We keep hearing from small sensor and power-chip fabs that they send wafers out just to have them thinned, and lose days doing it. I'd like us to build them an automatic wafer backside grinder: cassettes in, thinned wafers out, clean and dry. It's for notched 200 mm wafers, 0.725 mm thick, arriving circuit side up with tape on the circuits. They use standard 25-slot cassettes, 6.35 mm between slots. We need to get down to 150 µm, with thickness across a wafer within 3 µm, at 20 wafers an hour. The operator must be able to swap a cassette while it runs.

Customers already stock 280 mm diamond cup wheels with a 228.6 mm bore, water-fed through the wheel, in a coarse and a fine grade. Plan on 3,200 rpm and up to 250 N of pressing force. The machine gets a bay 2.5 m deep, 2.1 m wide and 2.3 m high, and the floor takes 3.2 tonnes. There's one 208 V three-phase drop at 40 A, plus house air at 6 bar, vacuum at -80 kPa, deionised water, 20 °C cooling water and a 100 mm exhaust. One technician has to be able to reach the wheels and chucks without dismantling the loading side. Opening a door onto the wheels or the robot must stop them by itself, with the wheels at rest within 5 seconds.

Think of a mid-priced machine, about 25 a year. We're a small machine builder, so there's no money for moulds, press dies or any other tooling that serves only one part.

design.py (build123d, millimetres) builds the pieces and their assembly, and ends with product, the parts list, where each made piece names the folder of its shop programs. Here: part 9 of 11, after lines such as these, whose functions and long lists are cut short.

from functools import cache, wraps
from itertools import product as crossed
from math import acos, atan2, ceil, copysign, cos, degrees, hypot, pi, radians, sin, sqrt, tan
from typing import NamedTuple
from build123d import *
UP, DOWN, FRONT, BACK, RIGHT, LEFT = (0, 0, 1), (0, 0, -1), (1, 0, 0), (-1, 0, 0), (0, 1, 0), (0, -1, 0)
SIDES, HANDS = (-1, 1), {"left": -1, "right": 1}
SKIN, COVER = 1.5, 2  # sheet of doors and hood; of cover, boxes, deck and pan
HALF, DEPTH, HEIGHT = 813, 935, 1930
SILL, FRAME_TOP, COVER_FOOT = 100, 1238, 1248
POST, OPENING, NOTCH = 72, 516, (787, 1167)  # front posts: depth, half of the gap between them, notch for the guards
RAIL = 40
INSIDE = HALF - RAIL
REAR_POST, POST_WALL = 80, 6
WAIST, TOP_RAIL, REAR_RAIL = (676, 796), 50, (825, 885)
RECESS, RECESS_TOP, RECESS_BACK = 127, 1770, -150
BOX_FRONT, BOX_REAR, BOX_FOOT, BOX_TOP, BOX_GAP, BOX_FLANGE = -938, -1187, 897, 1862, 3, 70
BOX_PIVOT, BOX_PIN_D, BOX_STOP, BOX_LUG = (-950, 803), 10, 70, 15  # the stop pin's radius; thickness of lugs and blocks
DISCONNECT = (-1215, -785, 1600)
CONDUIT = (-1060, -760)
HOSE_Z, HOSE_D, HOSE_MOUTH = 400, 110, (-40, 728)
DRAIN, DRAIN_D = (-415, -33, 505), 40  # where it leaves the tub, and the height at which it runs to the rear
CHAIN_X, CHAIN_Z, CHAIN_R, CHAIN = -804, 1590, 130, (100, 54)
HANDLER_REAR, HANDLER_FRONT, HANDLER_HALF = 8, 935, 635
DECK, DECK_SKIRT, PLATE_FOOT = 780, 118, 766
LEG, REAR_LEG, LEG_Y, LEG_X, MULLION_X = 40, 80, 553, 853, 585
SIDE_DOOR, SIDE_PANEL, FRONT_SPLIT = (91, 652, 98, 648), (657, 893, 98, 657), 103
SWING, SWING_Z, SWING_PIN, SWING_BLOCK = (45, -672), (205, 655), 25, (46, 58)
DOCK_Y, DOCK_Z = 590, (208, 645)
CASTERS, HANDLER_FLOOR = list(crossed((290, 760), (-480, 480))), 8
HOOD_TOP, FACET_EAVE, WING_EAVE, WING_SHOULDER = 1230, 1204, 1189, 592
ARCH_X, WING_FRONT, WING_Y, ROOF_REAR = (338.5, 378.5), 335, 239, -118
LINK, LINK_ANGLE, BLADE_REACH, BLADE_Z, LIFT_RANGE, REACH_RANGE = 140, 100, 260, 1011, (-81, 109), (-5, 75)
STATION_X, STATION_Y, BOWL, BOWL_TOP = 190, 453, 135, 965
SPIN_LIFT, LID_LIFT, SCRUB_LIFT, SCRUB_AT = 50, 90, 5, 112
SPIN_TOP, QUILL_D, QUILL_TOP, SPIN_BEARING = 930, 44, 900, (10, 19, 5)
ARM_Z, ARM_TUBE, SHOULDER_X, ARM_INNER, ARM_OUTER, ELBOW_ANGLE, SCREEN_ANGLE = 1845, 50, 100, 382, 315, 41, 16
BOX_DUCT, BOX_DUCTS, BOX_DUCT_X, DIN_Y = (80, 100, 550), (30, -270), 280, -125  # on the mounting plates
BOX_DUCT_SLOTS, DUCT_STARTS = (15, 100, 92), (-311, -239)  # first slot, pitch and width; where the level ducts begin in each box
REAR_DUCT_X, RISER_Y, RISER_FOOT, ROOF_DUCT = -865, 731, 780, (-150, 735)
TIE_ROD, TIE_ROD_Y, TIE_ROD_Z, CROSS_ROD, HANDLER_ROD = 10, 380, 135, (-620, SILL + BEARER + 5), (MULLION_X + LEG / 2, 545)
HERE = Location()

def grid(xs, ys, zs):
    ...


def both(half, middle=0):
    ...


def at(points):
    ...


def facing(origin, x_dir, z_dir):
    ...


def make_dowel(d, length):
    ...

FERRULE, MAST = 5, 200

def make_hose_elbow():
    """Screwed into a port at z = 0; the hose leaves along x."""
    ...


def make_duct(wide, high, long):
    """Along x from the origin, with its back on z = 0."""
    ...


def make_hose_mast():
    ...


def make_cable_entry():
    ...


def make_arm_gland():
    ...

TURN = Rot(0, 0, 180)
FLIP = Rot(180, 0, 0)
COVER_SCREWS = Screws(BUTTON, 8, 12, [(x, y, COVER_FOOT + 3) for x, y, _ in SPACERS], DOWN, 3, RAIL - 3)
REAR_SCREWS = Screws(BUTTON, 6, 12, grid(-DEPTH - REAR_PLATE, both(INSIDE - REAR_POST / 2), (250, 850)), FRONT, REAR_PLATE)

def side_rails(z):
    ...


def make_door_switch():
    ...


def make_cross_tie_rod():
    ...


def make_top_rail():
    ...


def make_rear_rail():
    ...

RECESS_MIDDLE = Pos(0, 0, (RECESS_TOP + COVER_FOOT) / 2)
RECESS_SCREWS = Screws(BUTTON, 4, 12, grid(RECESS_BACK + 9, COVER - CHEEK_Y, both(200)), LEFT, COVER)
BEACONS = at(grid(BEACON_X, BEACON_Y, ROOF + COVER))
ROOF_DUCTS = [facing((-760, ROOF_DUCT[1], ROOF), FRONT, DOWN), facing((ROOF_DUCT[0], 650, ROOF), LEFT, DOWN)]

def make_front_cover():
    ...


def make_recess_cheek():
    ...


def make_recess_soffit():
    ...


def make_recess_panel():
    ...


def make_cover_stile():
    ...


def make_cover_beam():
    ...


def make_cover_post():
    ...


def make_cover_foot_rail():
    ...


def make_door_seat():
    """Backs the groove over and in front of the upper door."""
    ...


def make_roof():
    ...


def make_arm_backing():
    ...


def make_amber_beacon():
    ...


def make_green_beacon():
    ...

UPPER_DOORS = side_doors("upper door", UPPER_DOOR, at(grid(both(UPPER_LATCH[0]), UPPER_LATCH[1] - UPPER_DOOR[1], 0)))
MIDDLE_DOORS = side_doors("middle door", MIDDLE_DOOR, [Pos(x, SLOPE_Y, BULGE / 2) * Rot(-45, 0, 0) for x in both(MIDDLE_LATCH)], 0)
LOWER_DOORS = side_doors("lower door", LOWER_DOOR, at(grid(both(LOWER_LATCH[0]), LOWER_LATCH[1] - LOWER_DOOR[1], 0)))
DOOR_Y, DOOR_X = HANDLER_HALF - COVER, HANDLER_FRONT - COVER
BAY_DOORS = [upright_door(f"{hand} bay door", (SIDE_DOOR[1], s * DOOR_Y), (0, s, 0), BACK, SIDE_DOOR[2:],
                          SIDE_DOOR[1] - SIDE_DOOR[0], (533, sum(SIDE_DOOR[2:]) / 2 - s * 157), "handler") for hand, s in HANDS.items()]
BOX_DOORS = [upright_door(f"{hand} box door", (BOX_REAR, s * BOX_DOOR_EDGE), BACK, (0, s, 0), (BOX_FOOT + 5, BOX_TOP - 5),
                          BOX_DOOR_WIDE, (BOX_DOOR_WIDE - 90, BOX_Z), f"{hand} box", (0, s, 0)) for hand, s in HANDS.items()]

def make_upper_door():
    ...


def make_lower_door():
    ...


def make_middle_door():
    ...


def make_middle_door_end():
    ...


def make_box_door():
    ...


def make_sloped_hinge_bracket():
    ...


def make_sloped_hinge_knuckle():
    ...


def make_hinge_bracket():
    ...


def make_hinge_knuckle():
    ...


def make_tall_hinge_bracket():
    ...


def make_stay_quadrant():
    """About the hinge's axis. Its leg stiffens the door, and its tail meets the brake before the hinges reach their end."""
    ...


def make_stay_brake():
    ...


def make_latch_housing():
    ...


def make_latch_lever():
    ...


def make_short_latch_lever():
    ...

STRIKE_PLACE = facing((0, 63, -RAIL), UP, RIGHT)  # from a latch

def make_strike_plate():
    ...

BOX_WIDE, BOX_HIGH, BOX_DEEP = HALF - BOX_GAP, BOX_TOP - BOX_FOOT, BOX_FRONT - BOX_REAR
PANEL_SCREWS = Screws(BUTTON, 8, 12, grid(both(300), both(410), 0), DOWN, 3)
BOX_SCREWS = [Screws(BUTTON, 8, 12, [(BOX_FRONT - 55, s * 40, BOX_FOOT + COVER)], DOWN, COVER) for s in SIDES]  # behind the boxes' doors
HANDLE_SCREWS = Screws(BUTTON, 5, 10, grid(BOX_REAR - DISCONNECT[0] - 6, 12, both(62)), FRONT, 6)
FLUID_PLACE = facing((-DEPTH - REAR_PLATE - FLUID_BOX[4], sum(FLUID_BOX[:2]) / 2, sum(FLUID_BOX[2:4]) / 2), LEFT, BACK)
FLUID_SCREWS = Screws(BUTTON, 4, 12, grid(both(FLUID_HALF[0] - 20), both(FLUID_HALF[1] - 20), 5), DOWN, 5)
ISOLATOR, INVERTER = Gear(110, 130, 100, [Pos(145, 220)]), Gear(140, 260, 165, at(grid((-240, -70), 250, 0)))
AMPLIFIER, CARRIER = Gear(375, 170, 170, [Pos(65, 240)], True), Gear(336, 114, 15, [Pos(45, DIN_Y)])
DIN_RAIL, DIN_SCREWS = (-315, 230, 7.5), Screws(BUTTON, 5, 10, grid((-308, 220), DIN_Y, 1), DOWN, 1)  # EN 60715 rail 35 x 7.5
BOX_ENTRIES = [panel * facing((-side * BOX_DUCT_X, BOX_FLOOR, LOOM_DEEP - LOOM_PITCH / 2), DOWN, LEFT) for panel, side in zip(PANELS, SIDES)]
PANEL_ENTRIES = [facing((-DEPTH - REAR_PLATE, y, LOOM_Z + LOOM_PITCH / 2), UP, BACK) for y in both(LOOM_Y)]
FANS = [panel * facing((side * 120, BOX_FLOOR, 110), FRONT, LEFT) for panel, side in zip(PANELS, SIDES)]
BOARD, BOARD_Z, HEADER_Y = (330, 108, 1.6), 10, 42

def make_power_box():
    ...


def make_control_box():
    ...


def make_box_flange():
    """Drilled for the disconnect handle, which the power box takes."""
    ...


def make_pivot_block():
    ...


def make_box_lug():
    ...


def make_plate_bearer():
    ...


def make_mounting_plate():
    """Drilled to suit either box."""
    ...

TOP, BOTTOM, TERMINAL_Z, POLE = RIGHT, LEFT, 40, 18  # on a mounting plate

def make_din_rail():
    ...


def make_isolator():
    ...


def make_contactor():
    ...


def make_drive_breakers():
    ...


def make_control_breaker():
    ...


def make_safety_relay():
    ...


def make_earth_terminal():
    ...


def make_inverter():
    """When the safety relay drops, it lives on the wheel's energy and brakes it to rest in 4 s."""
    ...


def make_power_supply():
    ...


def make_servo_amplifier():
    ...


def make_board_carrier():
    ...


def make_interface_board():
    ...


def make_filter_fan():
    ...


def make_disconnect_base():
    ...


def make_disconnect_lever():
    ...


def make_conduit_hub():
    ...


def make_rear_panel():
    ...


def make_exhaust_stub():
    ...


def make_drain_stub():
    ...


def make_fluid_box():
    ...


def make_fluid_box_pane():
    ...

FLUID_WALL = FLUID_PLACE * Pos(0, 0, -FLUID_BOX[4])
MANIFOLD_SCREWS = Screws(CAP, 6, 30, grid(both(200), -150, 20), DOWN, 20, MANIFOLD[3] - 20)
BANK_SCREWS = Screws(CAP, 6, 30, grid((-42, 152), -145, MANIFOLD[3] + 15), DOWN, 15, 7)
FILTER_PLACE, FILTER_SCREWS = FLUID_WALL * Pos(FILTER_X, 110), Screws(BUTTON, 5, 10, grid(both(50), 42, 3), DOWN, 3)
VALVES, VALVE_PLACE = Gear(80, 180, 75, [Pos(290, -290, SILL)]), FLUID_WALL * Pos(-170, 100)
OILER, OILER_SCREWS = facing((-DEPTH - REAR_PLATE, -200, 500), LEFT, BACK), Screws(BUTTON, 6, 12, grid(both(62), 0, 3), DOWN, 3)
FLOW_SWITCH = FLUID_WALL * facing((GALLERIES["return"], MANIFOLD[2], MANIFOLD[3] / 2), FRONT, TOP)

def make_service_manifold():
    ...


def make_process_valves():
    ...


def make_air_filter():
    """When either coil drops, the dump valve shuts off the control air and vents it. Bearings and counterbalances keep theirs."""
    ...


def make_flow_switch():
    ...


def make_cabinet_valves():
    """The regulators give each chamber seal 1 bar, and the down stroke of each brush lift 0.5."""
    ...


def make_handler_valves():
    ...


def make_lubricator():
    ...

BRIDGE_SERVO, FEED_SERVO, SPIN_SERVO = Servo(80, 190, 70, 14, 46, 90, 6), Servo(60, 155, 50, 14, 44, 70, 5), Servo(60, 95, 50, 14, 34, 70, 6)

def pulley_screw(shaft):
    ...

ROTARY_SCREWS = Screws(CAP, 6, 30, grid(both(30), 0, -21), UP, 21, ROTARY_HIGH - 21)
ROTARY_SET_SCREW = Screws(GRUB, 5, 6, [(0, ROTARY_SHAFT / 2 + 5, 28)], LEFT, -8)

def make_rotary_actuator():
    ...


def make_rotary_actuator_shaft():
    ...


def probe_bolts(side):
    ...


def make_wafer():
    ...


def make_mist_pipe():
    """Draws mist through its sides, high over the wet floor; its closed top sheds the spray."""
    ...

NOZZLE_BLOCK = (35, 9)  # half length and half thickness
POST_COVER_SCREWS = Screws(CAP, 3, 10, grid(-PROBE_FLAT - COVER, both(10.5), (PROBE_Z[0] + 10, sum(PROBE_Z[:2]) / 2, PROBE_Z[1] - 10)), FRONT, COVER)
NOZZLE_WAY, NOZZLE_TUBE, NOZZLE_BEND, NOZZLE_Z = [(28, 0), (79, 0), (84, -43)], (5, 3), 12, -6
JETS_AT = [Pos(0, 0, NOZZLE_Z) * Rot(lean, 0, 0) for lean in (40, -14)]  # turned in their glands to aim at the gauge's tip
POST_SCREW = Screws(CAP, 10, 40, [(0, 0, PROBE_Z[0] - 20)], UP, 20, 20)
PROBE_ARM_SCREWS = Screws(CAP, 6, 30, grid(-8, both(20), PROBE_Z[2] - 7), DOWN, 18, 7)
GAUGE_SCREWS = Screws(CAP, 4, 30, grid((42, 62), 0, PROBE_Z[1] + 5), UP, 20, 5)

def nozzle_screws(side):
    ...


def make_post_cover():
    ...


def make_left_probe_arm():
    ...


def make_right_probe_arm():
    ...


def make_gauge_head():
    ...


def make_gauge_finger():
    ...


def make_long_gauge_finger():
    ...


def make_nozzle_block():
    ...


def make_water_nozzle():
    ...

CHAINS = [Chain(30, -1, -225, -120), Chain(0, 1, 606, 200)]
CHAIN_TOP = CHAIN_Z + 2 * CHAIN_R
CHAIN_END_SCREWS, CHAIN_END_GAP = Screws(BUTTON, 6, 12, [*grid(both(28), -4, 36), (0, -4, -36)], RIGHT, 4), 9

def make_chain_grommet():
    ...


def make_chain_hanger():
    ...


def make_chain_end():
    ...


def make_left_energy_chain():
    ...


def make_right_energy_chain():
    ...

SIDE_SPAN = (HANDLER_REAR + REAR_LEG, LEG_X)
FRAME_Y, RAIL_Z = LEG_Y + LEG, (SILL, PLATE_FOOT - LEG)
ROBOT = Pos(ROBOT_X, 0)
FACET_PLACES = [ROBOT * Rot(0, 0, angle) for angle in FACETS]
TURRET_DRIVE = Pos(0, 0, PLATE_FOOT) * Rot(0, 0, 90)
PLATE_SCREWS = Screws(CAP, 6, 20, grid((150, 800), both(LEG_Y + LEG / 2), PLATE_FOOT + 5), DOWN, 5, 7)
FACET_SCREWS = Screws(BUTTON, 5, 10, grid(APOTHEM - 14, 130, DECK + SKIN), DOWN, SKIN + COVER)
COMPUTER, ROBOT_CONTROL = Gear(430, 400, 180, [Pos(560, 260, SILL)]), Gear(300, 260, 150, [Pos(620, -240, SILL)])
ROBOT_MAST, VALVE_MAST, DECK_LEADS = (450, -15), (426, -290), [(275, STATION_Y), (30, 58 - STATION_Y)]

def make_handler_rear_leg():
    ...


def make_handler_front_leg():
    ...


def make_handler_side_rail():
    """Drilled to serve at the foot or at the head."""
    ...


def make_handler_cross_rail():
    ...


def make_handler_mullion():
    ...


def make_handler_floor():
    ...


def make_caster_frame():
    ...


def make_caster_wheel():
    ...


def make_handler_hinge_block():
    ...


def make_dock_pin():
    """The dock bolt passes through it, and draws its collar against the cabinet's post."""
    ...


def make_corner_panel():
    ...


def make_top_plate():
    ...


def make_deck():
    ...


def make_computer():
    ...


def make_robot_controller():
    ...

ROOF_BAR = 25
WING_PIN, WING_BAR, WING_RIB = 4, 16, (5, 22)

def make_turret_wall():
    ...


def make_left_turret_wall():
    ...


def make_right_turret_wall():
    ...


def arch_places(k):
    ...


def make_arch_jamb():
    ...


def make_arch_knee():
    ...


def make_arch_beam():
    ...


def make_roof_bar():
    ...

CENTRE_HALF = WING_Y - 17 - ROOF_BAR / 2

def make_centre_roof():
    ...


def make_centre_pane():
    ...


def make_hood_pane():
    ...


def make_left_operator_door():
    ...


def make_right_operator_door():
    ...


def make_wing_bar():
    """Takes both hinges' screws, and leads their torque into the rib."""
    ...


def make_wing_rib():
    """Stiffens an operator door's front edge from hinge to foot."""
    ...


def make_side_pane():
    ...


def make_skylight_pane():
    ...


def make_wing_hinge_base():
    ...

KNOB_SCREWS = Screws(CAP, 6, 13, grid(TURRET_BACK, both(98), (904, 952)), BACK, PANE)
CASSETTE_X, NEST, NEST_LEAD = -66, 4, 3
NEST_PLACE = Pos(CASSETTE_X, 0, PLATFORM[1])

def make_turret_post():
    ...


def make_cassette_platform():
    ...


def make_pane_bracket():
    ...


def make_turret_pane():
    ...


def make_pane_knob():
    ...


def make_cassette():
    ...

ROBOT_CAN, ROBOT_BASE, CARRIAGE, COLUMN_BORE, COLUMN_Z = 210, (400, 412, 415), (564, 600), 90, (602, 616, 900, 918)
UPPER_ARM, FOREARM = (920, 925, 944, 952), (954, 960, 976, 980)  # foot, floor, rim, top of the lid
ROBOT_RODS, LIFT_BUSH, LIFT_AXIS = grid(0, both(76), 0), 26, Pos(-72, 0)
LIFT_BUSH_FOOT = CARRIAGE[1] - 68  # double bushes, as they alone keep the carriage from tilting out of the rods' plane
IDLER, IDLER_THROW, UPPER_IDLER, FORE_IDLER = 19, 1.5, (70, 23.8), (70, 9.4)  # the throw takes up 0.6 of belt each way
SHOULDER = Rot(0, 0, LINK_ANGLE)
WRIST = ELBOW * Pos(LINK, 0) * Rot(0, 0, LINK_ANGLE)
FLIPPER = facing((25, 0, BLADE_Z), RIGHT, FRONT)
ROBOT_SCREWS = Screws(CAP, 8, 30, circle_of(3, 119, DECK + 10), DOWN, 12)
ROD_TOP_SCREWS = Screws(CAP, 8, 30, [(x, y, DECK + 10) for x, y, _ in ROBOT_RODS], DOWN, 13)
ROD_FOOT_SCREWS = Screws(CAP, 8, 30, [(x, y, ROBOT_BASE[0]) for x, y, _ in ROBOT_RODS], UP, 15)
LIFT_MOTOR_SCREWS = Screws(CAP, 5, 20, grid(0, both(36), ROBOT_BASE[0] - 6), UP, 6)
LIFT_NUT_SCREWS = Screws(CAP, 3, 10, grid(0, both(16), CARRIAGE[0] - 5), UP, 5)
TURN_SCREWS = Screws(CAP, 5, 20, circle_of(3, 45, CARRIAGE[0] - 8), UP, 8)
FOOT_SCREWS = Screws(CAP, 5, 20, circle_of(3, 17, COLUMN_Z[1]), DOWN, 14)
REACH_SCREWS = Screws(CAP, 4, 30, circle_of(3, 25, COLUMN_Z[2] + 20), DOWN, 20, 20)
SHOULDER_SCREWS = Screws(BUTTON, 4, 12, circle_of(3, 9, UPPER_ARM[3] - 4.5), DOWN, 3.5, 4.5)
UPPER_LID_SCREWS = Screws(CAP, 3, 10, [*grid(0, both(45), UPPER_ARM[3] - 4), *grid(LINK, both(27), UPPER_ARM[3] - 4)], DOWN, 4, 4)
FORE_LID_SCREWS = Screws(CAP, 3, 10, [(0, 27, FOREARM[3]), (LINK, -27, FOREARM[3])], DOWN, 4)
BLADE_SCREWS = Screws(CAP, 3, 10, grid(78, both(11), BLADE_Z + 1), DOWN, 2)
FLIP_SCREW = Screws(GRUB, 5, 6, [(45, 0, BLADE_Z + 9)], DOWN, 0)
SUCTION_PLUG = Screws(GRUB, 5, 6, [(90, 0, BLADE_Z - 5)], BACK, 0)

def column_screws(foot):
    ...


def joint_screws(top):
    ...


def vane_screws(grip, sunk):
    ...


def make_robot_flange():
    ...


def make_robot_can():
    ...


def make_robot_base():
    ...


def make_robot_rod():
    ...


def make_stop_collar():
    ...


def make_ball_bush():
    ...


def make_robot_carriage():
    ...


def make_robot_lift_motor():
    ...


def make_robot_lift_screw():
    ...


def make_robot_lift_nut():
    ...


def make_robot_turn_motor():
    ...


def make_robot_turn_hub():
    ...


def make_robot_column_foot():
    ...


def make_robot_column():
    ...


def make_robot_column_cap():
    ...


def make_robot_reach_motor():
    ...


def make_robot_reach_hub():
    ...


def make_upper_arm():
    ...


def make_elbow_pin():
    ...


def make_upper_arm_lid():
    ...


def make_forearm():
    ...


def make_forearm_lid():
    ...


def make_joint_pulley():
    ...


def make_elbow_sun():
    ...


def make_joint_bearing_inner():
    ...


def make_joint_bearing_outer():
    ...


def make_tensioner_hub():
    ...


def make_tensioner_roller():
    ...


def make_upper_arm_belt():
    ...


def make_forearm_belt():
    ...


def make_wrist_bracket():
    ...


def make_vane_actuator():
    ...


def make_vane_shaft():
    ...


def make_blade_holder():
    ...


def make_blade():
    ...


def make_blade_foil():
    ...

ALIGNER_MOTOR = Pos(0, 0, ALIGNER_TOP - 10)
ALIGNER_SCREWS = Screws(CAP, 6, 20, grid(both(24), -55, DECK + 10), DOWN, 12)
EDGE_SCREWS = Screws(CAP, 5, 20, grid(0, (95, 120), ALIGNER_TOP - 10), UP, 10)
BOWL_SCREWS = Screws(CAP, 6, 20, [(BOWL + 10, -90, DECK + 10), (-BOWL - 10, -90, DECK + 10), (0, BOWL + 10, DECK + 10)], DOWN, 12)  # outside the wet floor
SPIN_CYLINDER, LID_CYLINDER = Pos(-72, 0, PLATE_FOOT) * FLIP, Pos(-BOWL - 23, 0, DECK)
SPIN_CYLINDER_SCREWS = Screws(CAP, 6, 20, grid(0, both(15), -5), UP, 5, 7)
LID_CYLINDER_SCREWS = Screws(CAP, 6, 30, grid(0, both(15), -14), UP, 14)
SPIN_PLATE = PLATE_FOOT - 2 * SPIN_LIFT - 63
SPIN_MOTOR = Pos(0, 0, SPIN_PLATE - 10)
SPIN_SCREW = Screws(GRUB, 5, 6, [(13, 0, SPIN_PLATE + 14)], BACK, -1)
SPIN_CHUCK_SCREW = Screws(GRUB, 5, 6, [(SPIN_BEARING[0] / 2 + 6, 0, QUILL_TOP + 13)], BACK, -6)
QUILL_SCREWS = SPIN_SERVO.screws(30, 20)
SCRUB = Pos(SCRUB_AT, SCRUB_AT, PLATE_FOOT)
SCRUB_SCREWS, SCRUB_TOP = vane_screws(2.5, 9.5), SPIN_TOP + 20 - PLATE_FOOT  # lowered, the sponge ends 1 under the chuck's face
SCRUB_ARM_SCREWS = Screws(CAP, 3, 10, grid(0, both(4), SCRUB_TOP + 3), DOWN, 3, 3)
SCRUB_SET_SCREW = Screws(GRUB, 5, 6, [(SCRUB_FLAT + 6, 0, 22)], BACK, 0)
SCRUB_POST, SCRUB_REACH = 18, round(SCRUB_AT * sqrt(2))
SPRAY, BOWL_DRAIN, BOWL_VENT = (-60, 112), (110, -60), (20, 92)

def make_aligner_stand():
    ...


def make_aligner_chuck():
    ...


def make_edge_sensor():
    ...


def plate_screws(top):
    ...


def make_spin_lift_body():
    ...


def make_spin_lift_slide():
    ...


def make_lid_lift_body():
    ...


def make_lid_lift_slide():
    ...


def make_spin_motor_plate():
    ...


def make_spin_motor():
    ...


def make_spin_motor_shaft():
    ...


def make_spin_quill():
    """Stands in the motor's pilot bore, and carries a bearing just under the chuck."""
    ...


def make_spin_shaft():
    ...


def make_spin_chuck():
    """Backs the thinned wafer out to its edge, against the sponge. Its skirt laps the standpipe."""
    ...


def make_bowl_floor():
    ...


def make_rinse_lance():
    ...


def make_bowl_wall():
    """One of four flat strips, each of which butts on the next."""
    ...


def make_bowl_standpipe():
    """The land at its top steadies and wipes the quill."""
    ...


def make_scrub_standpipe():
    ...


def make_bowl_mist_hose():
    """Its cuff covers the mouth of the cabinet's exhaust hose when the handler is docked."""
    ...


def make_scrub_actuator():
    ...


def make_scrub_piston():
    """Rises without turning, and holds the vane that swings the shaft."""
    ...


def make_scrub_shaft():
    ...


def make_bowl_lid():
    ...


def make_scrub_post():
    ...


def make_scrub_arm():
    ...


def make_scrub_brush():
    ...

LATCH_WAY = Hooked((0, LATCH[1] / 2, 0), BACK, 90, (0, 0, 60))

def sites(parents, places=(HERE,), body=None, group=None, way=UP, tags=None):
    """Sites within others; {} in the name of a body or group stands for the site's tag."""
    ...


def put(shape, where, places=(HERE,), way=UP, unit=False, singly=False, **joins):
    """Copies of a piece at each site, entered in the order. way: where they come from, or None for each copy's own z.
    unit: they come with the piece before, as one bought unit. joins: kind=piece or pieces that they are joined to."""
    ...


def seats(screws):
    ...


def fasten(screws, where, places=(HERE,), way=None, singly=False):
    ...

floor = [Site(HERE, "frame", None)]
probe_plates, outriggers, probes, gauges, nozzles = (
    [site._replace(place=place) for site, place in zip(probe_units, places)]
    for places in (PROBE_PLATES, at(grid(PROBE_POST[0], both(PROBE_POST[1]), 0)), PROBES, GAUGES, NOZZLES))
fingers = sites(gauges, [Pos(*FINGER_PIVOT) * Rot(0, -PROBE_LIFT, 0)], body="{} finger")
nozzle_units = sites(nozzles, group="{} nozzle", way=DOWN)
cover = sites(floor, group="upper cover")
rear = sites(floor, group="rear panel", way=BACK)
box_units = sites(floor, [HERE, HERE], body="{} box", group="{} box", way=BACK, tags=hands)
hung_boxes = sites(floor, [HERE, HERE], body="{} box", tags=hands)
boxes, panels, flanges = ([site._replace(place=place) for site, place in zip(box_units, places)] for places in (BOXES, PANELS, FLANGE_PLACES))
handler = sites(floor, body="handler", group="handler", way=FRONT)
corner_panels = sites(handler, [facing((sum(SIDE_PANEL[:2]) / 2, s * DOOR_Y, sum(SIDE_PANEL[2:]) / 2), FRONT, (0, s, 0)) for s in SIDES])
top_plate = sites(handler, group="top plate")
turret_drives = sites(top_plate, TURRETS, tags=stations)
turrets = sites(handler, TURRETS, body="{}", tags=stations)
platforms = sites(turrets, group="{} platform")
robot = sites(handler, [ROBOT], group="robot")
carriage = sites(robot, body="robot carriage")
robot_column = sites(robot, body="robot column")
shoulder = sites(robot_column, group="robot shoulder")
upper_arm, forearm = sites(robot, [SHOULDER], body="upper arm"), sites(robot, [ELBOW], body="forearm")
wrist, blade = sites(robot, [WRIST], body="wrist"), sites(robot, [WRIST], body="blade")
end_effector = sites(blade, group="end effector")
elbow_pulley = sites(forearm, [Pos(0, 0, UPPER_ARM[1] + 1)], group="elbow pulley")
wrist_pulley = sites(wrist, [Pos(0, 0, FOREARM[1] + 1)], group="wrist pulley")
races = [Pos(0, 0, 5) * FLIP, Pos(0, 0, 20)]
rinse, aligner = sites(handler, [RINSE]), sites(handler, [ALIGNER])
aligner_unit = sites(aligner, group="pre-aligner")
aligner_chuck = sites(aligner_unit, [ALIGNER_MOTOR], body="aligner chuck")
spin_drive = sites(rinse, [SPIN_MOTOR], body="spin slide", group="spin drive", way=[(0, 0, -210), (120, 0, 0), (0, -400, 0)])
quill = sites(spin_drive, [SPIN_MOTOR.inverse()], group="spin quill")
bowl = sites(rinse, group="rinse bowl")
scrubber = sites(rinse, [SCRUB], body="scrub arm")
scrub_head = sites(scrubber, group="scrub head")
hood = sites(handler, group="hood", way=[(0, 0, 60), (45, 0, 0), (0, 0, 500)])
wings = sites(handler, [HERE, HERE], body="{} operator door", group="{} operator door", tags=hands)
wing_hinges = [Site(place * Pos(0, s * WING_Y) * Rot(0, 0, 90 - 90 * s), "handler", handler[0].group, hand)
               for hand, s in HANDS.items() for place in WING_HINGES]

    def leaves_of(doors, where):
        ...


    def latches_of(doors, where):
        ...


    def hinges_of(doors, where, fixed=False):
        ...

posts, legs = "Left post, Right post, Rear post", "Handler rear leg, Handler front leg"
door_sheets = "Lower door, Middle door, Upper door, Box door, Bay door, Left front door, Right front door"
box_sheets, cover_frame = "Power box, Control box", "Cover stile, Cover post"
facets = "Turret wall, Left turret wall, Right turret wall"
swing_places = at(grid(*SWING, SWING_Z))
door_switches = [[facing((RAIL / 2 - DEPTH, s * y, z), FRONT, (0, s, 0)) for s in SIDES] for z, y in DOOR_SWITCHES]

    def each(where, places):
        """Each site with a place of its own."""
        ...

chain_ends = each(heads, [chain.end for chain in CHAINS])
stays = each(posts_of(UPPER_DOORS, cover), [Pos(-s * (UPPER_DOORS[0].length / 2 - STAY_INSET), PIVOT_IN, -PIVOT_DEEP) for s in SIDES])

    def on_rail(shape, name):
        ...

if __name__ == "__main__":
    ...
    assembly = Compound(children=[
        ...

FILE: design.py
        *fasten(POST_SCREW, probes),  # Cap screw M10x40
        *put(make_post_cover(), probes, way=BACK),  # Post cover
        *fasten(POST_COVER_SCREWS, probes),  # Cap screw M3x10
        *put(make_left_probe_arm(), probes[:1]),  # Left probe arm
        *put(make_right_probe_arm(), probes[1:]),  # Right probe arm
        *fasten(PROBE_ARM_SCREWS, probes),  # Cap screw M6x30
        *put(make_gauge_head(), gauges[:1]),  # Gauge head
        *put(make_gauge_finger(), fingers[:1], unit=True),  # Gauge finger
        *put(make_gauge_head(), gauges[1:]),  # Gauge head
        *put(make_long_gauge_finger(), fingers[1:], unit=True),  # Long gauge finger
        *fasten(GAUGE_SCREWS, gauges),  # Cap screw M4x30
        *put(make_nozzle_block(), nozzle_units),  # Nozzle block
        *put(make_hose_elbow(), nozzle_units, [facing((-NOZZLE_BLOCK[0], 0, NOZZLE_Z), DOWN, BACK)], BACK),  # Hose elbow
        *fasten(nozzle_screws(-1), nozzles[:1]),  # Cap screw M4x30
        *fasten(nozzle_screws(1), nozzles[1:]),  # Cap screw M4x30
        *put(make_water_nozzle(), each(nozzles, JETS_AT), way=FRONT),  # Water nozzle
        *fasten(probe_bolts(-1), floor),  # Hex bolt M12x30
        *fasten(probe_bolts(1), floor),  # Hex bolt M12x30

        *put(make_left_energy_chain(), sites(floor, body="bridge")),  # Left energy chain
        *put(make_chain_end(), chain_ends[:1], unit=True),  # Chain end
        *put(make_right_energy_chain(), floor),  # Right energy chain
        *put(make_chain_end(), chain_ends[1:], unit=True),  # Chain end
        *fasten(CHAIN_END_SCREWS, chain_ends),  # Button screw M6x12
        *put(make_cover_beam(), cover, [Pos(-POST, COVER - INSIDE, HEIGHT - COVER - RAIL)]),  # Cover beam
        *put(make_cover_stile(), cover, at(grid(-POST, (COVER - HALF, INSIDE - COVER), COVER_FOOT)), weld="Cover beam"),  # Cover stile
        *put(make_top_rail(), cover, side_rails(HEIGHT - TOP_RAIL), weld=cover_frame),  # Top rail
        *put(make_cover_foot_rail(), cover, side_rails(COVER_FOOT), DOWN, weld=cover_frame),  # Cover foot rail
        *put(make_cover_post(), cover, at(grid(-DEPTH, (-INSIDE, INSIDE - REAR_POST), COVER_FOOT)), weld="Top rail, Cover foot rail"),  # Cover post
        *put(make_rear_rail(), cover, [Pos(-DEPTH, REAR_POST - INSIDE, HEIGHT - 60)], weld=cover_frame),  # Rear rail
        *put(make_door_seat(), cover, at(grid(0, (22 - HALF, HALF - 25), 0)), BACK, weld="Top rail, Cover stile"),  # Door seat
        *put(make_stay_quadrant(), sites(stays, body="{}"), way=[(0, 0, -45), (0, -400, 0)]),  # Stay quadrant
        *put(make_stay_brake(), stays, unit=True, weld="Cover stile, Door seat"),  # Stay brake
        *put(make_arm_backing(), cover, way=FRONT, weld="Cover beam"),  # Arm backing
        *put(make_front_cover(), cover, way=FRONT, weld="Cover stile, Cover beam"),  # Front cover
        *put(make_recess_soffit(), cover, [Pos(0, 0, RECESS_TOP)], BACK, weld="Front cover"),  # Recess soffit
        *put(make_recess_cheek(), cover, [RECESS_MIDDLE, RECESS_MIDDLE * FLIP], BACK, weld="Front cover, Recess soffit"),  # Recess cheek
        *put(make_chain_hanger(), cover, [Pos(0, chain.fixed - 2 * chain.side) for chain in CHAINS], weld="Rear rail"),  # Chain hanger
        *put(make_chain_grommet(), cover, [Pos(CHAIN_X, chain.fixed - 2 * chain.side, CHAIN_TOP) for chain in CHAINS], RIGHT,
             snap="Chain hanger"),  # Chain grommet
        *put(make_roof(), cover, weld="Top rail, Rear rail, Cover beam"),  # Roof
        *put(make_box_lug(), cover, [Pos(BOX_PIVOT[0], s * BOX_PIVOT[1], BOX_TOP + 1 + BOX_LUG / 2) * Rot(90 - 90 * s, 0, 0) for s in SIDES], BACK, weld="Cover post"),  # Box lug
        *put(make_recess_panel(), cover, [RECESS_MIDDLE], FRONT),  # Recess panel
        *fasten(RECESS_SCREWS, cover, [RECESS_MIDDLE, RECESS_MIDDLE * FLIP]),  # Button screw M4x12
        *put(make_amber_beacon(), cover, BEACONS[:1]),  # Amber beacon
        *put(make_green_beacon(), cover, BEACONS[1:]),  # Green beacon
        *put(make_arm_gland(), cover, [facing((-12, 0, ARM_Z), UP, BACK)], BACK),  # Arm gland
        *put(make_duct(76, 40, 450), cover, [facing((RAIL - DEPTH, RISER_Y, COVER_FOOT), UP, FRONT)], FRONT, glue="Cover post"),  # Duct 76x40x450
        *put(make_duct(40, 80, 300), cover, [facing((RAIL / 2 - DEPTH, 510, HEIGHT - 60), LEFT, DOWN)], DOWN, glue="Rear rail"),  # Duct 40x80x300
        *put(make_duct(30, 30, 520), cover, ROOF_DUCTS, [(0, 0, -70), (-90, -150, 0), (0, 0, -700)], glue="Roof"),  # Duct 30x30x520
        *put(make_door_switch(), cover, door_switches[2], None),  # Door switch
        *fasten(COVER_SCREWS, floor),  # Button screw M8x12
        *put(make_lower_door(), leaves_of(LOWER_DOORS, floor)),  # Lower door
        *put(make_middle_door(), leaves_of(MIDDLE_DOORS, floor)),  # Middle door
        *put(make_middle_door_end(), leaves_of(MIDDLE_DOORS, floor),
             [Pos(0, MIDDLE_DOORS[0].width / 2) * turn * Pos(MIDDLE_DOORS[0].length / 2 - SKIN, 0) for turn in (HERE, TURN)], weld="Middle door"),  # Middle door end
        *put(make_hinge_knuckle(), hinges_of(LOWER_DOORS, floor), way=DOWN, weld=door_sheets),  # Hinge knuckle
        *put(make_hinge_bracket(), hinges_of(LOWER_DOORS, floor, fixed=True), unit=True, weld="Side sill"),  # Hinge bracket
        *put(make_sloped_hinge_knuckle(), hinges_of(MIDDLE_DOORS, floor), way=DOWN, weld=door_sheets),  # Sloped hinge knuckle
        *put(make_sloped_hinge_bracket(), hinges_of(MIDDLE_DOORS, floor, fixed=True), unit=True, weld="Waist rail"),  # Sloped hinge bracket
        *put(make_latch_housing(), latches_of(LOWER_DOORS, floor), way=LATCH_WAY, snap=door_sheets),  # Latch housing
        *put(make_latch_lever(), sites(latches_of(LOWER_DOORS, floor), body="{}"), unit=True),  # Latch lever
        *put(make_latch_housing(), latches_of(MIDDLE_DOORS, floor), way=LATCH_WAY, snap=door_sheets),  # Latch housing
        *put(make_short_latch_lever(), sites(latches_of(MIDDLE_DOORS, floor), body="{}"), unit=True),  # Short latch lever
        *put(make_upper_door(), leaves_of(UPPER_DOORS, floor), weld="Stay quadrant"),  # Upper door
        *put(make_hinge_knuckle(), hinges_of(UPPER_DOORS, floor), way=DOWN, weld=door_sheets),  # Hinge knuckle
        *put(make_tall_hinge_bracket(), hinges_of(UPPER_DOORS, floor, fixed=True), unit=True, weld="Cover foot rail"),  # Tall hinge bracket
        *put(make_latch_housing(), latches_of(UPPER_DOORS, floor), way=LATCH_WAY, snap=door_sheets),  # Latch housing
        *put(make_latch_lever(), sites(latches_of(UPPER_DOORS, floor), body="{}"), unit=True),  # Latch lever
        *fasten(CHAINS[1].screws(CHAINS[1].fixed, CHAIN_TOP), floor),  # Button screw M6x12

        *put(make_rear_panel(), rear),  # Rear panel
        *put(make_exhaust_stub(), rear, [Pos(-DEPTH, 0, HOSE_Z)], BACK, weld="Rear panel", press="Exhaust hose"),  # Exhaust stub
        *put(make_drain_stub(), rear, [Pos(-DEPTH, *DRAIN[1:])], BACK, weld="Rear panel", press="Drain hose"),  # Drain stub
        *put(make_fluid_box(), rear, [FLUID_PLACE], BACK, weld="Rear panel"),  # Fluid box
        *put(make_service_manifold(), sites(rear, [FLUID_WALL]), way=[(0, 60, 0), (0, 0, 200)]),  # Service manifold
        *fasten(MANIFOLD_SCREWS, rear, [FLUID_WALL]),  # Cap screw M6x30
        *put(make_process_valves(), sites(rear, [FLUID_WALL]), way=[(0, 30, 0), (0, 0, 200)]),  # Process valves
        *fasten(BANK_SCREWS, rear, [FLUID_WALL]),  # Cap screw M6x30
        *put(make_flow_switch(), rear, [FLOW_SWITCH], [(0, 0, 40), (-200, 0, 0)]),  # Flow switch
        *put(make_air_filter(), rear, [FILTER_PLACE], BACK),  # Air filter
        *fasten(FILTER_SCREWS, rear, [FILTER_PLACE]),  # Button screw M5x10
        *put(make_cabinet_valves(), rear, [VALVE_PLACE], BACK),  # Cabinet valves
        *fasten(VALVES.screws, rear, [VALVE_PLACE]),  # Button screw M5x10
        *put(make_lubricator(), rear, [OILER], BACK),  # Lubricator
        *fasten(OILER_SCREWS, rear, [OILER]),  # Button screw M6x12
        *put(make_cable_entry(), rear, PANEL_ENTRIES, BACK, snap="Rear panel"),  # Cable entry
        *put(make_fluid_box_pane(), rear, [FLUID_PLACE], BACK),  # Fluid box pane
        *fasten(FLUID_SCREWS, rear, [FLUID_PLACE]),  # Button screw M4x12
        *fasten(REAR_SCREWS, floor),  # Button screw M6x12
        *put(make_power_box(), boxes[:1]),  # Power box
        *put(make_control_box(), boxes[1:]),  # Control box
        *put(make_pivot_block(), boxes, at(grid(0, both(BOX_HIGH / 2 - COVER - BOX_LUG / 2), 0)), DOWN, weld=box_sheets),  # Pivot block
        *put(make_plate_bearer(), panels, at(grid(0, both(410), 0)), weld=box_sheets),  # Plate bearer
        *put(make_box_flange(), flanges, way=BACK, weld=box_sheets),  # Box flange
        *put(make_strike_plate(), [site._replace(place=door.place * door.latches[0]) for door, site in zip(BOX_DOORS, box_units)], [STRIKE_PLACE],
             weld="Box flange"),  # Strike plate
        *put(make_mounting_plate(), panels[:1], way=[(0, 0, 100), (-28, 0, 0), (0, 0, 200)]),  # Mounting plate
        *put(make_mounting_plate(), panels[1:], way=[(0, 0, 100), (28, 0, 0), (0, 0, 200)]),  # Mounting plate
        *fasten(PANEL_SCREWS, panels),  # Button screw M8x12
        *[duct for panel, s in zip(panels, SIDES)
          for duct in put(make_duct(80, 100, 550), [panel], [facing((-s * BOX_DUCT_X, 150, 0), BOTTOM, UP)], [(0, 0, 10), (s * 60, 0, 0), (0, 0, 250)],
                          glue="Mounting plate")],  # Duct 80x100x550
        *put(make_isolator(), panels[:1], ISOLATOR.places),  # Isolator
        *put(make_inverter(), panels[:1], INVERTER.places),  # Inverter
        *put(make_din_rail(), panels[:1], [Pos(0, DIN_Y)]),  # Din rail
        *[screw for unit in (ISOLATOR, INVERTER) for screw in fasten(unit.screws, panels[:1], unit.places)],  # Button screw M5x10
        *fasten(DIN_SCREWS, panels[:1]),  # Button screw M5x10
        *on_rail(make_power_supply(), "supply"),  # Power supply
        *on_rail(make_safety_relay(), "relay"),  # Safety relay
        *on_rail(make_control_breaker(), "control"),  # Control breaker
        *on_rail(make_drive_breakers(), "breakers"),  # Drive breakers
        *on_rail(make_contactor(), "contactor"),  # Contactor
        *on_rail(make_earth_terminal(), "earth"),  # Earth terminal
        *put(make_servo_amplifier(), panels[1:], AMPLIFIER.places),  # Servo amplifier
        *put(make_board_carrier(), panels[1:], CARRIER.places),  # Board carrier
        *[screw for unit in (AMPLIFIER, CARRIER) for screw in fasten(unit.screws, panels[1:], unit.places)],  # Button screw M5x10
        *put(make_interface_board(), panels[1:], [CARRIER.places[0] * Pos(0, 0, BOARD_Z)], snap="Board carrier"),  # Interface board
        *put(make_duct(80, 100, 550), each(panels, at(grid(DUCT_STARTS, 0, 0))), at(grid(0, BOX_DUCTS, 0)), glue="Mounting plate"),  # Duct 80x100x550
        *put(make_filter_fan(), each(box_units, FANS), snap=box_sheets),  # Filter fan
        *put(make_cable_entry(), each(box_units, BOX_ENTRIES), snap=box_sheets),  # Cable entry
        *put(make_conduit_hub(), box_units[:1], [Pos(*CONDUIT, BOX_TOP)], snap="Power box"),  # Conduit hub
        *put(make_disconnect_base(), box_units[:1], [Pos(*DISCONNECT)], BACK),  # Disconnect base
        *put(make_disconnect_lever(), sites(box_units[:1], body="disconnect lever"), [Pos(*DISCONNECT)], unit=True),  # Disconnect lever
        *fasten(HANDLE_SCREWS, box_units[:1], [Pos(*DISCONNECT)]),  # Button screw M5x10
        *put(make_dowel(BOX_PIN_D, 32), floor, at(grid(BOX_PIVOT[0], both(BOX_PIVOT[1]), BOX_FOOT - BOX_LUG)), DOWN, press="Box stop lug"),  # Dowel 10x32
        *put(make_dowel(BOX_PIN_D, 32), floor, at(grid(BOX_PIVOT[0], both(BOX_PIVOT[1]), BOX_TOP - 16)), press="Box lug"),  # Dowel 10x32
        *put(make_dowel(BOX_PIN_D, 32), floor, at(grid(BOX_PIVOT[0] - BOX_STOP, both(BOX_PIVOT[1]), BOX_FOOT - BOX_LUG)), DOWN, press="Box stop lug"),  # Dowel 10x32
        *fasten(BOX_SCREWS[0], sites(floor, body="left box screw"), way=[(0, 0, 50), (0, -60, 0), (-400, 0, 0)]),  # Button screw M8x12
        *fasten(BOX_SCREWS[1], sites(floor, body="right box screw"), way=[(0, 0, 50), (0, 60, 0), (-400, 0, 0)]),  # Button screw M8x12
        *put(make_box_door(), leaves_of(BOX_DOORS, hung_boxes)),  # Box door
        *put(make_hinge_knuckle(), hinges_of(BOX_DOORS, hung_boxes), way=DOWN, weld=door_sheets),  # Hinge knuckle
        *put(make_hinge_bracket(), hinges_of(BOX_DOORS, hung_boxes, fixed=True), unit=True, weld=box_sheets),  # Hinge bracket
        *put(make_latch_housing(), latches_of(BOX_DOORS, hung_boxes), way=LATCH_WAY, snap=door_sheets),  # Latch housing
        *put(make_latch_lever(), sites(latches_of(BOX_DOORS, hung_boxes), body="{}"), unit=True),  # Latch lever

        *put(make_handler_floor(), handler),  # Handler floor
        *put(make_handler_cross_rail(), handler, at(grid((SIDE_SPAN[0] - LEG, LEG_X), -LEG_Y, SILL)), weld="Handler floor"),  # Handler cross rail
        *put(make_handler_rear_leg(), handler, at(grid(HANDLER_REAR, (-DOOR_Y, LEG_Y), SILL)), weld="Handler cross rail"),  # Handler rear leg
        *put(make_handler_front_leg(), handler, [Pos(LEG_X + LEG, -LEG_Y, SILL) * TURN, Pos(LEG_X, LEG_Y, SILL)], weld="Handler cross rail"),  # Handler front leg
        *put(make_handler_side_rail(), handler, [Pos(SIDE_SPAN[0], -LEG_Y, SILL + LEG) * FLIP, Pos(SIDE_SPAN[0], LEG_Y, SILL)],
             weld=f"{legs}, Handler floor"),  # Handler side rail
        *put(make_handler_mullion(), handler, at([*grid(MULLION_X, (-FRAME_Y, LEG_Y), SILL + LEG), (LEG_X, FRONT_SPLIT - LEG / 2, SILL + LEG)]),
             weld="Handler side rail, Handler cross rail"),  # Handler mullion
        *put(make_handler_side_rail(), handler, at(grid(SIDE_SPAN[0], (-FRAME_Y, LEG_Y), RAIL_Z[1])), weld=f"{legs}, Handler mullion"),  # Handler side rail
        *put(make_handler_cross_rail(), handler, at(grid((SIDE_SPAN[0] - LEG, LEG_X), -LEG_Y, RAIL_Z[1])), weld=f"{legs}, Handler mullion"),  # Handler cross rail
        *put(make_handler_hinge_block(), handler, [place * Pos(0, 0, -SWING_BLOCK[1] - 0.5) * Rot(0, 0, -90) for place in swing_places], LEFT, weld=legs),  # Handler hinge block
        *put(make_dock_pin(), handler, [facing((HANDLER_REAR, DOCK_Y, z), RIGHT, BACK) for z in DOCK_Z], BACK, weld=legs),  # Dock pin
        *put(make_strike_plate(), sites(handler, [Pos(29, 0, 0) * door.place * door.latches[0] for door in BAY_DOORS]), [STRIKE_PLACE], weld=legs),  # Strike plate
        *put(make_strike_plate(), handler, [Pos(LEG_X + LEG, FRONT_SPLIT, 612)], FRONT, weld="Handler mullion"),  # Strike plate
        *put(make_caster_frame(), sites(handler, at(CASTERS)), way=DOWN),  # Caster frame
        *put(make_caster_wheel(), sites(handler, at(CASTERS)), unit=True),  # Caster wheel
        *put(make_corner_panel(), corner_panels, weld=f"Handler side rail, {legs}"),  # Corner panel
        *put(make_computer(), handler, COMPUTER.places),  # Computer
        *put(make_robot_controller(), handler, ROBOT_CONTROL.places),  # Robot controller
        *put(make_handler_valves(), handler, VALVES.places),  # Handler valves
        *[screw for unit in (COMPUTER, ROBOT_CONTROL, VALVES) for screw in fasten(unit.screws, handler, unit.places)],  # Button screw M5x10
        *put(make_hose_mast(), handler, [Pos(*spot, SILL - HANDLER_FLOOR + MAST) for spot in (ROBOT_MAST, VALVE_MAST)]),  # Hose mast
        *put(make_cross_tie_rod(), handler, [Pos(HANDLER_ROD[0], -LEG_Y, HANDLER_ROD[1])], weld="Handler mullion"),  # Cross tie rod
        *put(make_bowl_mist_hose(), handler, way=[(0, 0, -100), (-400, 0, 0)]),  # Bowl mist hose
        *put(make_top_plate(), top_plate),  # Top plate
        *put(make_rotary_actuator(), turret_drives, [TURRET_DRIVE], DOWN),  # Rotary actuator
        *put(make_rotary_actuator_shaft(), sites(turret_drives, body="{}"), [TURRET_DRIVE], unit=True),  # Rotary actuator shaft
        *fasten(ROTARY_SCREWS, turret_drives, [TURRET_DRIVE]),  # Cap screw M6x30
        *fasten(PLATE_SCREWS, handler),  # Cap screw M6x20
        *put(make_spin_lift_body(), rinse, [SPIN_CYLINDER], DOWN),  # Spin lift body
        *put(make_spin_lift_slide(), sites(rinse, body="spin slide"), [SPIN_CYLINDER], unit=True),  # Spin lift slide
        *fasten(SPIN_CYLINDER_SCREWS, rinse, [SPIN_CYLINDER]),  # Cap screw M6x20
        *put(make_scrub_actuator(), rinse, [SCRUB], [(0, 0, -150), (0, -400, 0)]),  # Scrub actuator
        *put(make_scrub_piston(), sites(scrubber, body="scrub lift"), unit=True),  # Scrub piston
        *put(make_scrub_shaft(), scrubber, unit=True),  # Scrub shaft
        *fasten(SCRUB_SCREWS, rinse, [SCRUB]),  # Cap screw M3x10
        *put(make_spin_motor(), spin_drive),  # Spin motor
        *put(make_spin_motor_shaft(), sites(spin_drive, body="spin chuck"), unit=True),  # Spin motor shaft
        *put(make_spin_motor_plate(), spin_drive),  # Spin motor plate
        *put(make_spin_quill(), quill),  # Spin quill
        *put(make_joint_bearing_outer(), quill, [Pos(0, 0, QUILL_TOP - SPIN_BEARING[2])], press="Spin quill"),  # Joint bearing outer
        *put(make_joint_bearing_inner(), sites(quill, body="spin chuck"), [Pos(0, 0, QUILL_TOP - SPIN_BEARING[2])], unit=True),  # Joint bearing inner
        *put(make_spin_shaft(), sites(quill, body="spin chuck"), way=DOWN, press="Joint bearing inner"),  # Spin shaft
        *fasten(QUILL_SCREWS, spin_drive),  # Cap screw M6x30
        *fasten(SPIN_SCREW.seen_from(SPIN_MOTOR), sites(spin_drive, body="spin chuck"), way=[(40, 0, 0)]),  # Set screw M5x6
        *fasten(plate_screws(PLATE_FOOT - SPIN_PLATE), sites(rinse, body="spin slide"), [SPIN_CYLINDER]),  # Cap screw M5x20
        *put(make_deck(), handler),  # Deck
        *put(make_scrub_post(), scrubber),  # Scrub post
        *fasten(SCRUB_SET_SCREW, scrubber),  # Set screw M5x6
        *put(make_bowl_floor(), bowl),  # Bowl floor
        *put(make_bowl_standpipe(), bowl, weld="Bowl floor"),  # Bowl standpipe
        *put(make_scrub_standpipe(), bowl, [Pos(SCRUB_AT, SCRUB_AT)], weld="Bowl floor"),  # Scrub standpipe
        *put(make_mist_pipe(), bowl, [Pos(*BOWL_VENT, DECK)], weld="Bowl floor", press="Bowl mist hose"),  # Mist pipe
        *put(make_bowl_wall(), bowl, [Rot(0, 0, turn) for turn in range(0, 360, 90)], singly=True, weld="Bowl floor, Bowl wall"),  # Bowl wall
        *fasten(BOWL_SCREWS, rinse),  # Cap screw M6x20
        *put(make_rinse_lance(), rinse, [Pos(*SPRAY, DECK + 10) * Rot(0, 0, -60)]),  # Rinse lance
        *put(make_spin_chuck(), sites(rinse, body="spin chuck")),  # Spin chuck

        *fasten(SPIN_CHUCK_SCREW, sites(rinse, body="spin chuck"), way=[(100, 0, 0), (0, 0, 150)]),  # Set screw M5x6
        *put(make_scrub_arm(), scrub_head),  # Scrub arm
        *put(make_scrub_brush(), scrub_head, [Pos(0, -SCRUB_REACH, SCRUB_TOP)], DOWN),  # Scrub brush
        *fasten(SCRUB_ARM_SCREWS, scrubber),  # Cap screw M3x10
        *put(make_lid_lift_body(), rinse, [LID_CYLINDER]),  # Lid lift body
        *put(make_lid_lift_slide(), sites(rinse, body="bowl lid"), [LID_CYLINDER], unit=True),  # Lid lift slide
        *fasten(LID_CYLINDER_SCREWS, rinse, [LID_CYLINDER]),  # Cap screw M6x30
        *put(make_bowl_lid(), sites(rinse, body="bowl lid")),  # Bowl lid
        *fasten(plate_screws(BOWL_TOP - DECK), sites(rinse, body="bowl lid"), [LID_CYLINDER]),  # Cap screw M5x20
        *put(make_aligner_stand(), aligner_unit),  # Aligner stand
        *put(make_spin_motor(), aligner_unit, [ALIGNER_MOTOR], [(0, 0, -40), (100, 0, 0)]),  # Spin motor
        *put(make_spin_motor_shaft(), aligner_chuck, unit=True),  # Spin motor shaft
        *fasten(SPIN_SERVO.screws(20, 10), aligner_unit, [ALIGNER_MOTOR]),  # Cap screw M6x20
        *put(make_aligner_chuck(), aligner_chuck),  # Aligner chuck
        *fasten(pulley_screw(SPIN_SERVO.shaft), aligner_chuck),  # Set screw M5x6
        *put(make_edge_sensor(), aligner_unit),  # Edge sensor
        *fasten(EDGE_SCREWS, aligner_unit),  # Cap screw M5x20
        *fasten(ALIGNER_SCREWS, aligner),  # Cap screw M6x20

        *put(make_robot_carriage(), carriage),  # Robot carriage
        *put(make_ball_bush(), carriage, at(ROBOT_RODS), press="Robot carriage"),  # Ball bush
        *put(make_robot_turn_motor(), carriage, way=DOWN),  # Robot turn motor
        *put(make_robot_turn_hub(), robot_column, unit=True),  # Robot turn hub
        *fasten(TURN_SCREWS, carriage),  # Cap screw M5x20
        *put(make_robot_column_foot(), robot_column),  # Robot column foot
        *fasten(FOOT_SCREWS, robot_column),  # Cap screw M5x20
        *put(make_robot_column(), robot_column),  # Robot column
        *[screw for screws in column_screws(COLUMN_Z[0]) for screw in fasten(screws, robot_column)],  # Button screw M4x12
        *put(make_robot_rod(), robot, at(ROBOT_RODS)),  # Robot rod
        *put(make_stop_collar(), robot, at([(x, y, LIFT_BUSH_FOOT + LIFT_RANGE[0] - 12) for x, y, _ in ROBOT_RODS[:1]]), DOWN, clamp="Robot rod"),  # Stop collar
        *put(make_stop_collar(), robot, at([(x, y, CARRIAGE[1] + LIFT_RANGE[1]) for x, y, _ in ROBOT_RODS[:1]]), clamp="Robot rod"),  # Stop collar
        *put(make_robot_base(), robot, way=DOWN),  # Robot base
        *fasten(ROD_FOOT_SCREWS, robot),  # Cap screw M8x30
        *put(make_robot_lift_motor(), robot, [LIFT_AXIS], DOWN),  # Robot lift motor
        *put(make_robot_lift_screw(), sites(robot, body="robot lift screw"), [LIFT_AXIS], unit=True),  # Robot lift screw
        *put(make_robot_lift_nut(), carriage, [LIFT_AXIS], unit=True),  # Robot lift nut
        *fasten(LIFT_MOTOR_SCREWS, robot, [LIFT_AXIS]),  # Cap screw M5x20
        *fasten(LIFT_NUT_SCREWS, carriage, [LIFT_AXIS]),  # Cap screw M3x10
        *put(make_robot_can(), robot),  # Robot can
        *put(make_robot_flange(), robot, way=[(0, 0, 200)]),  # Robot flange
        *fasten(ROD_TOP_SCREWS, robot),  # Cap screw M8x30
        *put(make_robot_reach_motor(), shoulder),  # Robot reach motor
        *put(make_robot_reach_hub(), sites(shoulder, [SHOULDER], body="upper arm"), unit=True),  # Robot reach hub
        *put(make_robot_column_cap(), shoulder),  # Robot column cap
        *fasten(REACH_SCREWS, shoulder),  # Cap screw M4x30
        *[screw for screws in column_screws(COLUMN_Z[2]) for screw in fasten(screws, robot_column)],  # Button screw M4x12
        *put(make_upper_arm(), upper_arm),  # Upper arm
        *put(make_elbow_pin(), upper_arm, [Pos(LINK, 0, UPPER_ARM[0])], press="Upper arm"),  # Elbow pin
        *put(make_joint_pulley(), elbow_pulley),  # Joint pulley
        *put(make_joint_bearing_outer(), sites(elbow_pulley, races), press="Joint pulley"),  # Joint bearing outer
        *put(make_joint_bearing_inner(), sites(elbow_pulley, races, body="upper arm"), unit=True, press="Elbow pin"),  # Joint bearing inner
        *put(make_upper_arm_belt(), upper_arm),  # Upper arm belt
        *put(make_tensioner_hub(), upper_arm, [Pos(*UPPER_IDLER, UPPER_ARM[1])]),  # Tensioner hub
        *put(make_tensioner_roller(), sites(upper_arm, body="upper arm idler"), [Pos(*UPPER_IDLER, UPPER_ARM[1])], unit=True),  # Tensioner roller
        *put(make_upper_arm_lid(), upper_arm),  # Upper arm lid
        *fasten(UPPER_LID_SCREWS, upper_arm),  # Cap screw M3x10
        *fasten(SHOULDER_SCREWS, upper_arm),  # Button screw M4x12
        *put(make_forearm(), forearm),  # Forearm
        *fasten(joint_screws(FOREARM[0]), forearm),  # Cap screw M3x10
        *put(make_elbow_sun(), upper_arm, [Pos(LINK, 0)], press="Elbow pin"),  # Elbow sun
        *put(make_dowel(10, 32), forearm, [Pos(LINK, 0, FOREARM[0])], press="Forearm"),  # Dowel 10x32
        *put(make_joint_pulley(), wrist_pulley),  # Joint pulley
        *put(make_joint_bearing_outer(), sites(wrist_pulley, races), press="Joint pulley"),  # Joint bearing outer
        *put(make_joint_bearing_inner(), sites(wrist_pulley, races, body="forearm"), unit=True, press="Dowel 10x32"),  # Joint bearing inner
        *put(make_forearm_belt(), forearm),  # Forearm belt
        *put(make_tensioner_hub(), forearm, [Pos(*FORE_IDLER, FOREARM[1])]),  # Tensioner hub
        *put(make_tensioner_roller(), sites(forearm, body="forearm idler"), [Pos(*FORE_IDLER, FOREARM[1])], unit=True),  # Tensioner roller
        *put(make_forearm_lid(), forearm),  # Forearm lid
        *fasten(FORE_LID_SCREWS, forearm),  # Cap screw M3x10
        *put(make_wrist_bracket(), wrist),  # Wrist bracket
        *fasten(joint_screws(FOREARM[1] + 29), wrist),  # Cap screw M3x10
        *put(make_vane_actuator(), wrist, [FLIPPER], BACK),  # Vane actuator
        *put(make_vane_shaft(), blade, [FLIPPER], unit=True),  # Vane shaft
        *fasten(vane_screws(2.5, 3.5), wrist, [FLIPPER]),  # Cap screw M3x10
        *put(make_blade_holder(), blade, way=FRONT),  # Blade holder
        *fasten(FLIP_SCREW, blade),  # Set screw M5x6
        *fasten(SUCTION_PLUG, blade),  # Set screw M5x6
        *put(make_blade(), end_effector),  # Blade
        *put(make_blade_foil(), end_effector, way=DOWN, glue="Blade"),  # Blade foil
        *fasten(BLADE_SCREWS, blade),  # Cap screw M3x10
        *fasten(ROBOT_SCREWS, handler, [ROBOT]),  # Cap screw M8x30
        *put(make_wafer(), sites(handler, [ROBOT * WRIST], body="blade"), [Pos(BLADE_REACH, 0, BLADE_Z + 1)], rests="Blade"),  # Wafer

        *put(make_cassette_platform(), platforms),  # Cassette platform
        *put(make_pane_bracket(), platforms, way=FRONT, weld="Cassette platform"),  # Pane bracket
        *put(make_turret_post(), platforms, way=DOWN, weld="Cassette platform"),  # Turret post
        *fasten(ROTARY_SET_SCREW, turrets, [TURRET_DRIVE], [(-150, 0, 0), (0, 0, 400)]),  # Set screw M5x6
        *put(make_cassette(), turrets[3:], [NEST_PLACE * Pos(0, 0, NEST)], rests="Cassette platform"),  # Cassette
        *put(make_arch_beam(), hood, arch_places(2)[1:]),  # Arch beam
        *put(make_arch_knee(), hood, arch_places(1), FRONT, weld="Arch beam"),  # Arch knee
        *put(make_arch_jamb(), hood, arch_places(0), FRONT, weld="Arch knee"),  # Arch jamb
        *put(make_left_turret_wall(), hood, FACET_PLACES[:1], FRONT, weld="Arch jamb"),  # Left turret wall
        *put(make_right_turret_wall(), hood, FACET_PLACES[3:], FRONT, weld="Arch jamb"),  # Right turret wall
        *put(make_turret_wall(), sites(hood, FACET_PLACES[1:3]), way=FRONT, weld=facets),  # Turret wall
        *put(make_roof_bar(), hood, at(grid(0, both(CENTRE_HALF + ROOF_BAR / 2), 0)), weld="Arch beam"),  # Roof bar
        *put(make_centre_roof(), hood, weld="Roof bar, Arch beam"),  # Centre roof
        *put(make_centre_pane(), hood, [Pos(0, 0, HOOD_TOP - SKIN)], DOWN, glue="Centre roof"),  # Centre pane
        *put(make_hood_pane(), hood, [ROBOT * Pos(0, 0, HOOD_TOP - SKIN)], DOWN, glue=facets),  # Hood pane
        *fasten(FACET_SCREWS, sites(handler, FACET_PLACES), way=[(0, 0, 160), (100, 0, 0)]),  # Button screw M5x10
        *put(make_turret_pane(), turrets, way=FRONT),  # Turret pane
        *put(make_pane_knob(), turrets, seats(KNOB_SCREWS), None),  # Pane knob
        *put(make_left_operator_door(), wings[:1]),  # Left operator door
        *put(make_right_operator_door(), wings[1:]),  # Right operator door
        *put(make_wing_bar(), each(wings, at(grid(0, both(WING_Y + 17), 0))), way=DOWN, weld="Left operator door, Right operator door"),  # Wing bar
        *put(make_wing_rib(), each(wings, [Pos(WING_FRONT - WING_RIB[0] / 2, 0) * turn for turn in (TURN, HERE)]), way=[(0, -1, 0), (0, -30, -1), (0, -60, -60)],
             weld="Left operator door, Right operator door, Wing bar"),  # Wing rib
        *put(make_side_pane(), [site._replace(place=Pos(0, s * (HANDLER_HALF - SKIN - 2))) for site, s in zip(wings, SIDES)], way=BACK,
             glue="Left operator door, Right operator door"),  # Side pane
        *put(make_skylight_pane(), wings[:1], [Pos(0, 0, HOOD_TOP - SKIN - 2) * FLIP], DOWN, glue="Left operator door"),  # Skylight pane
        *put(make_skylight_pane(), wings[1:], [Pos(0, 0, HOOD_TOP - SKIN - 2)], DOWN, glue="Right operator door"),  # Skylight pane
        *put(make_wing_hinge_base(), wing_hinges),  # Wing hinge base
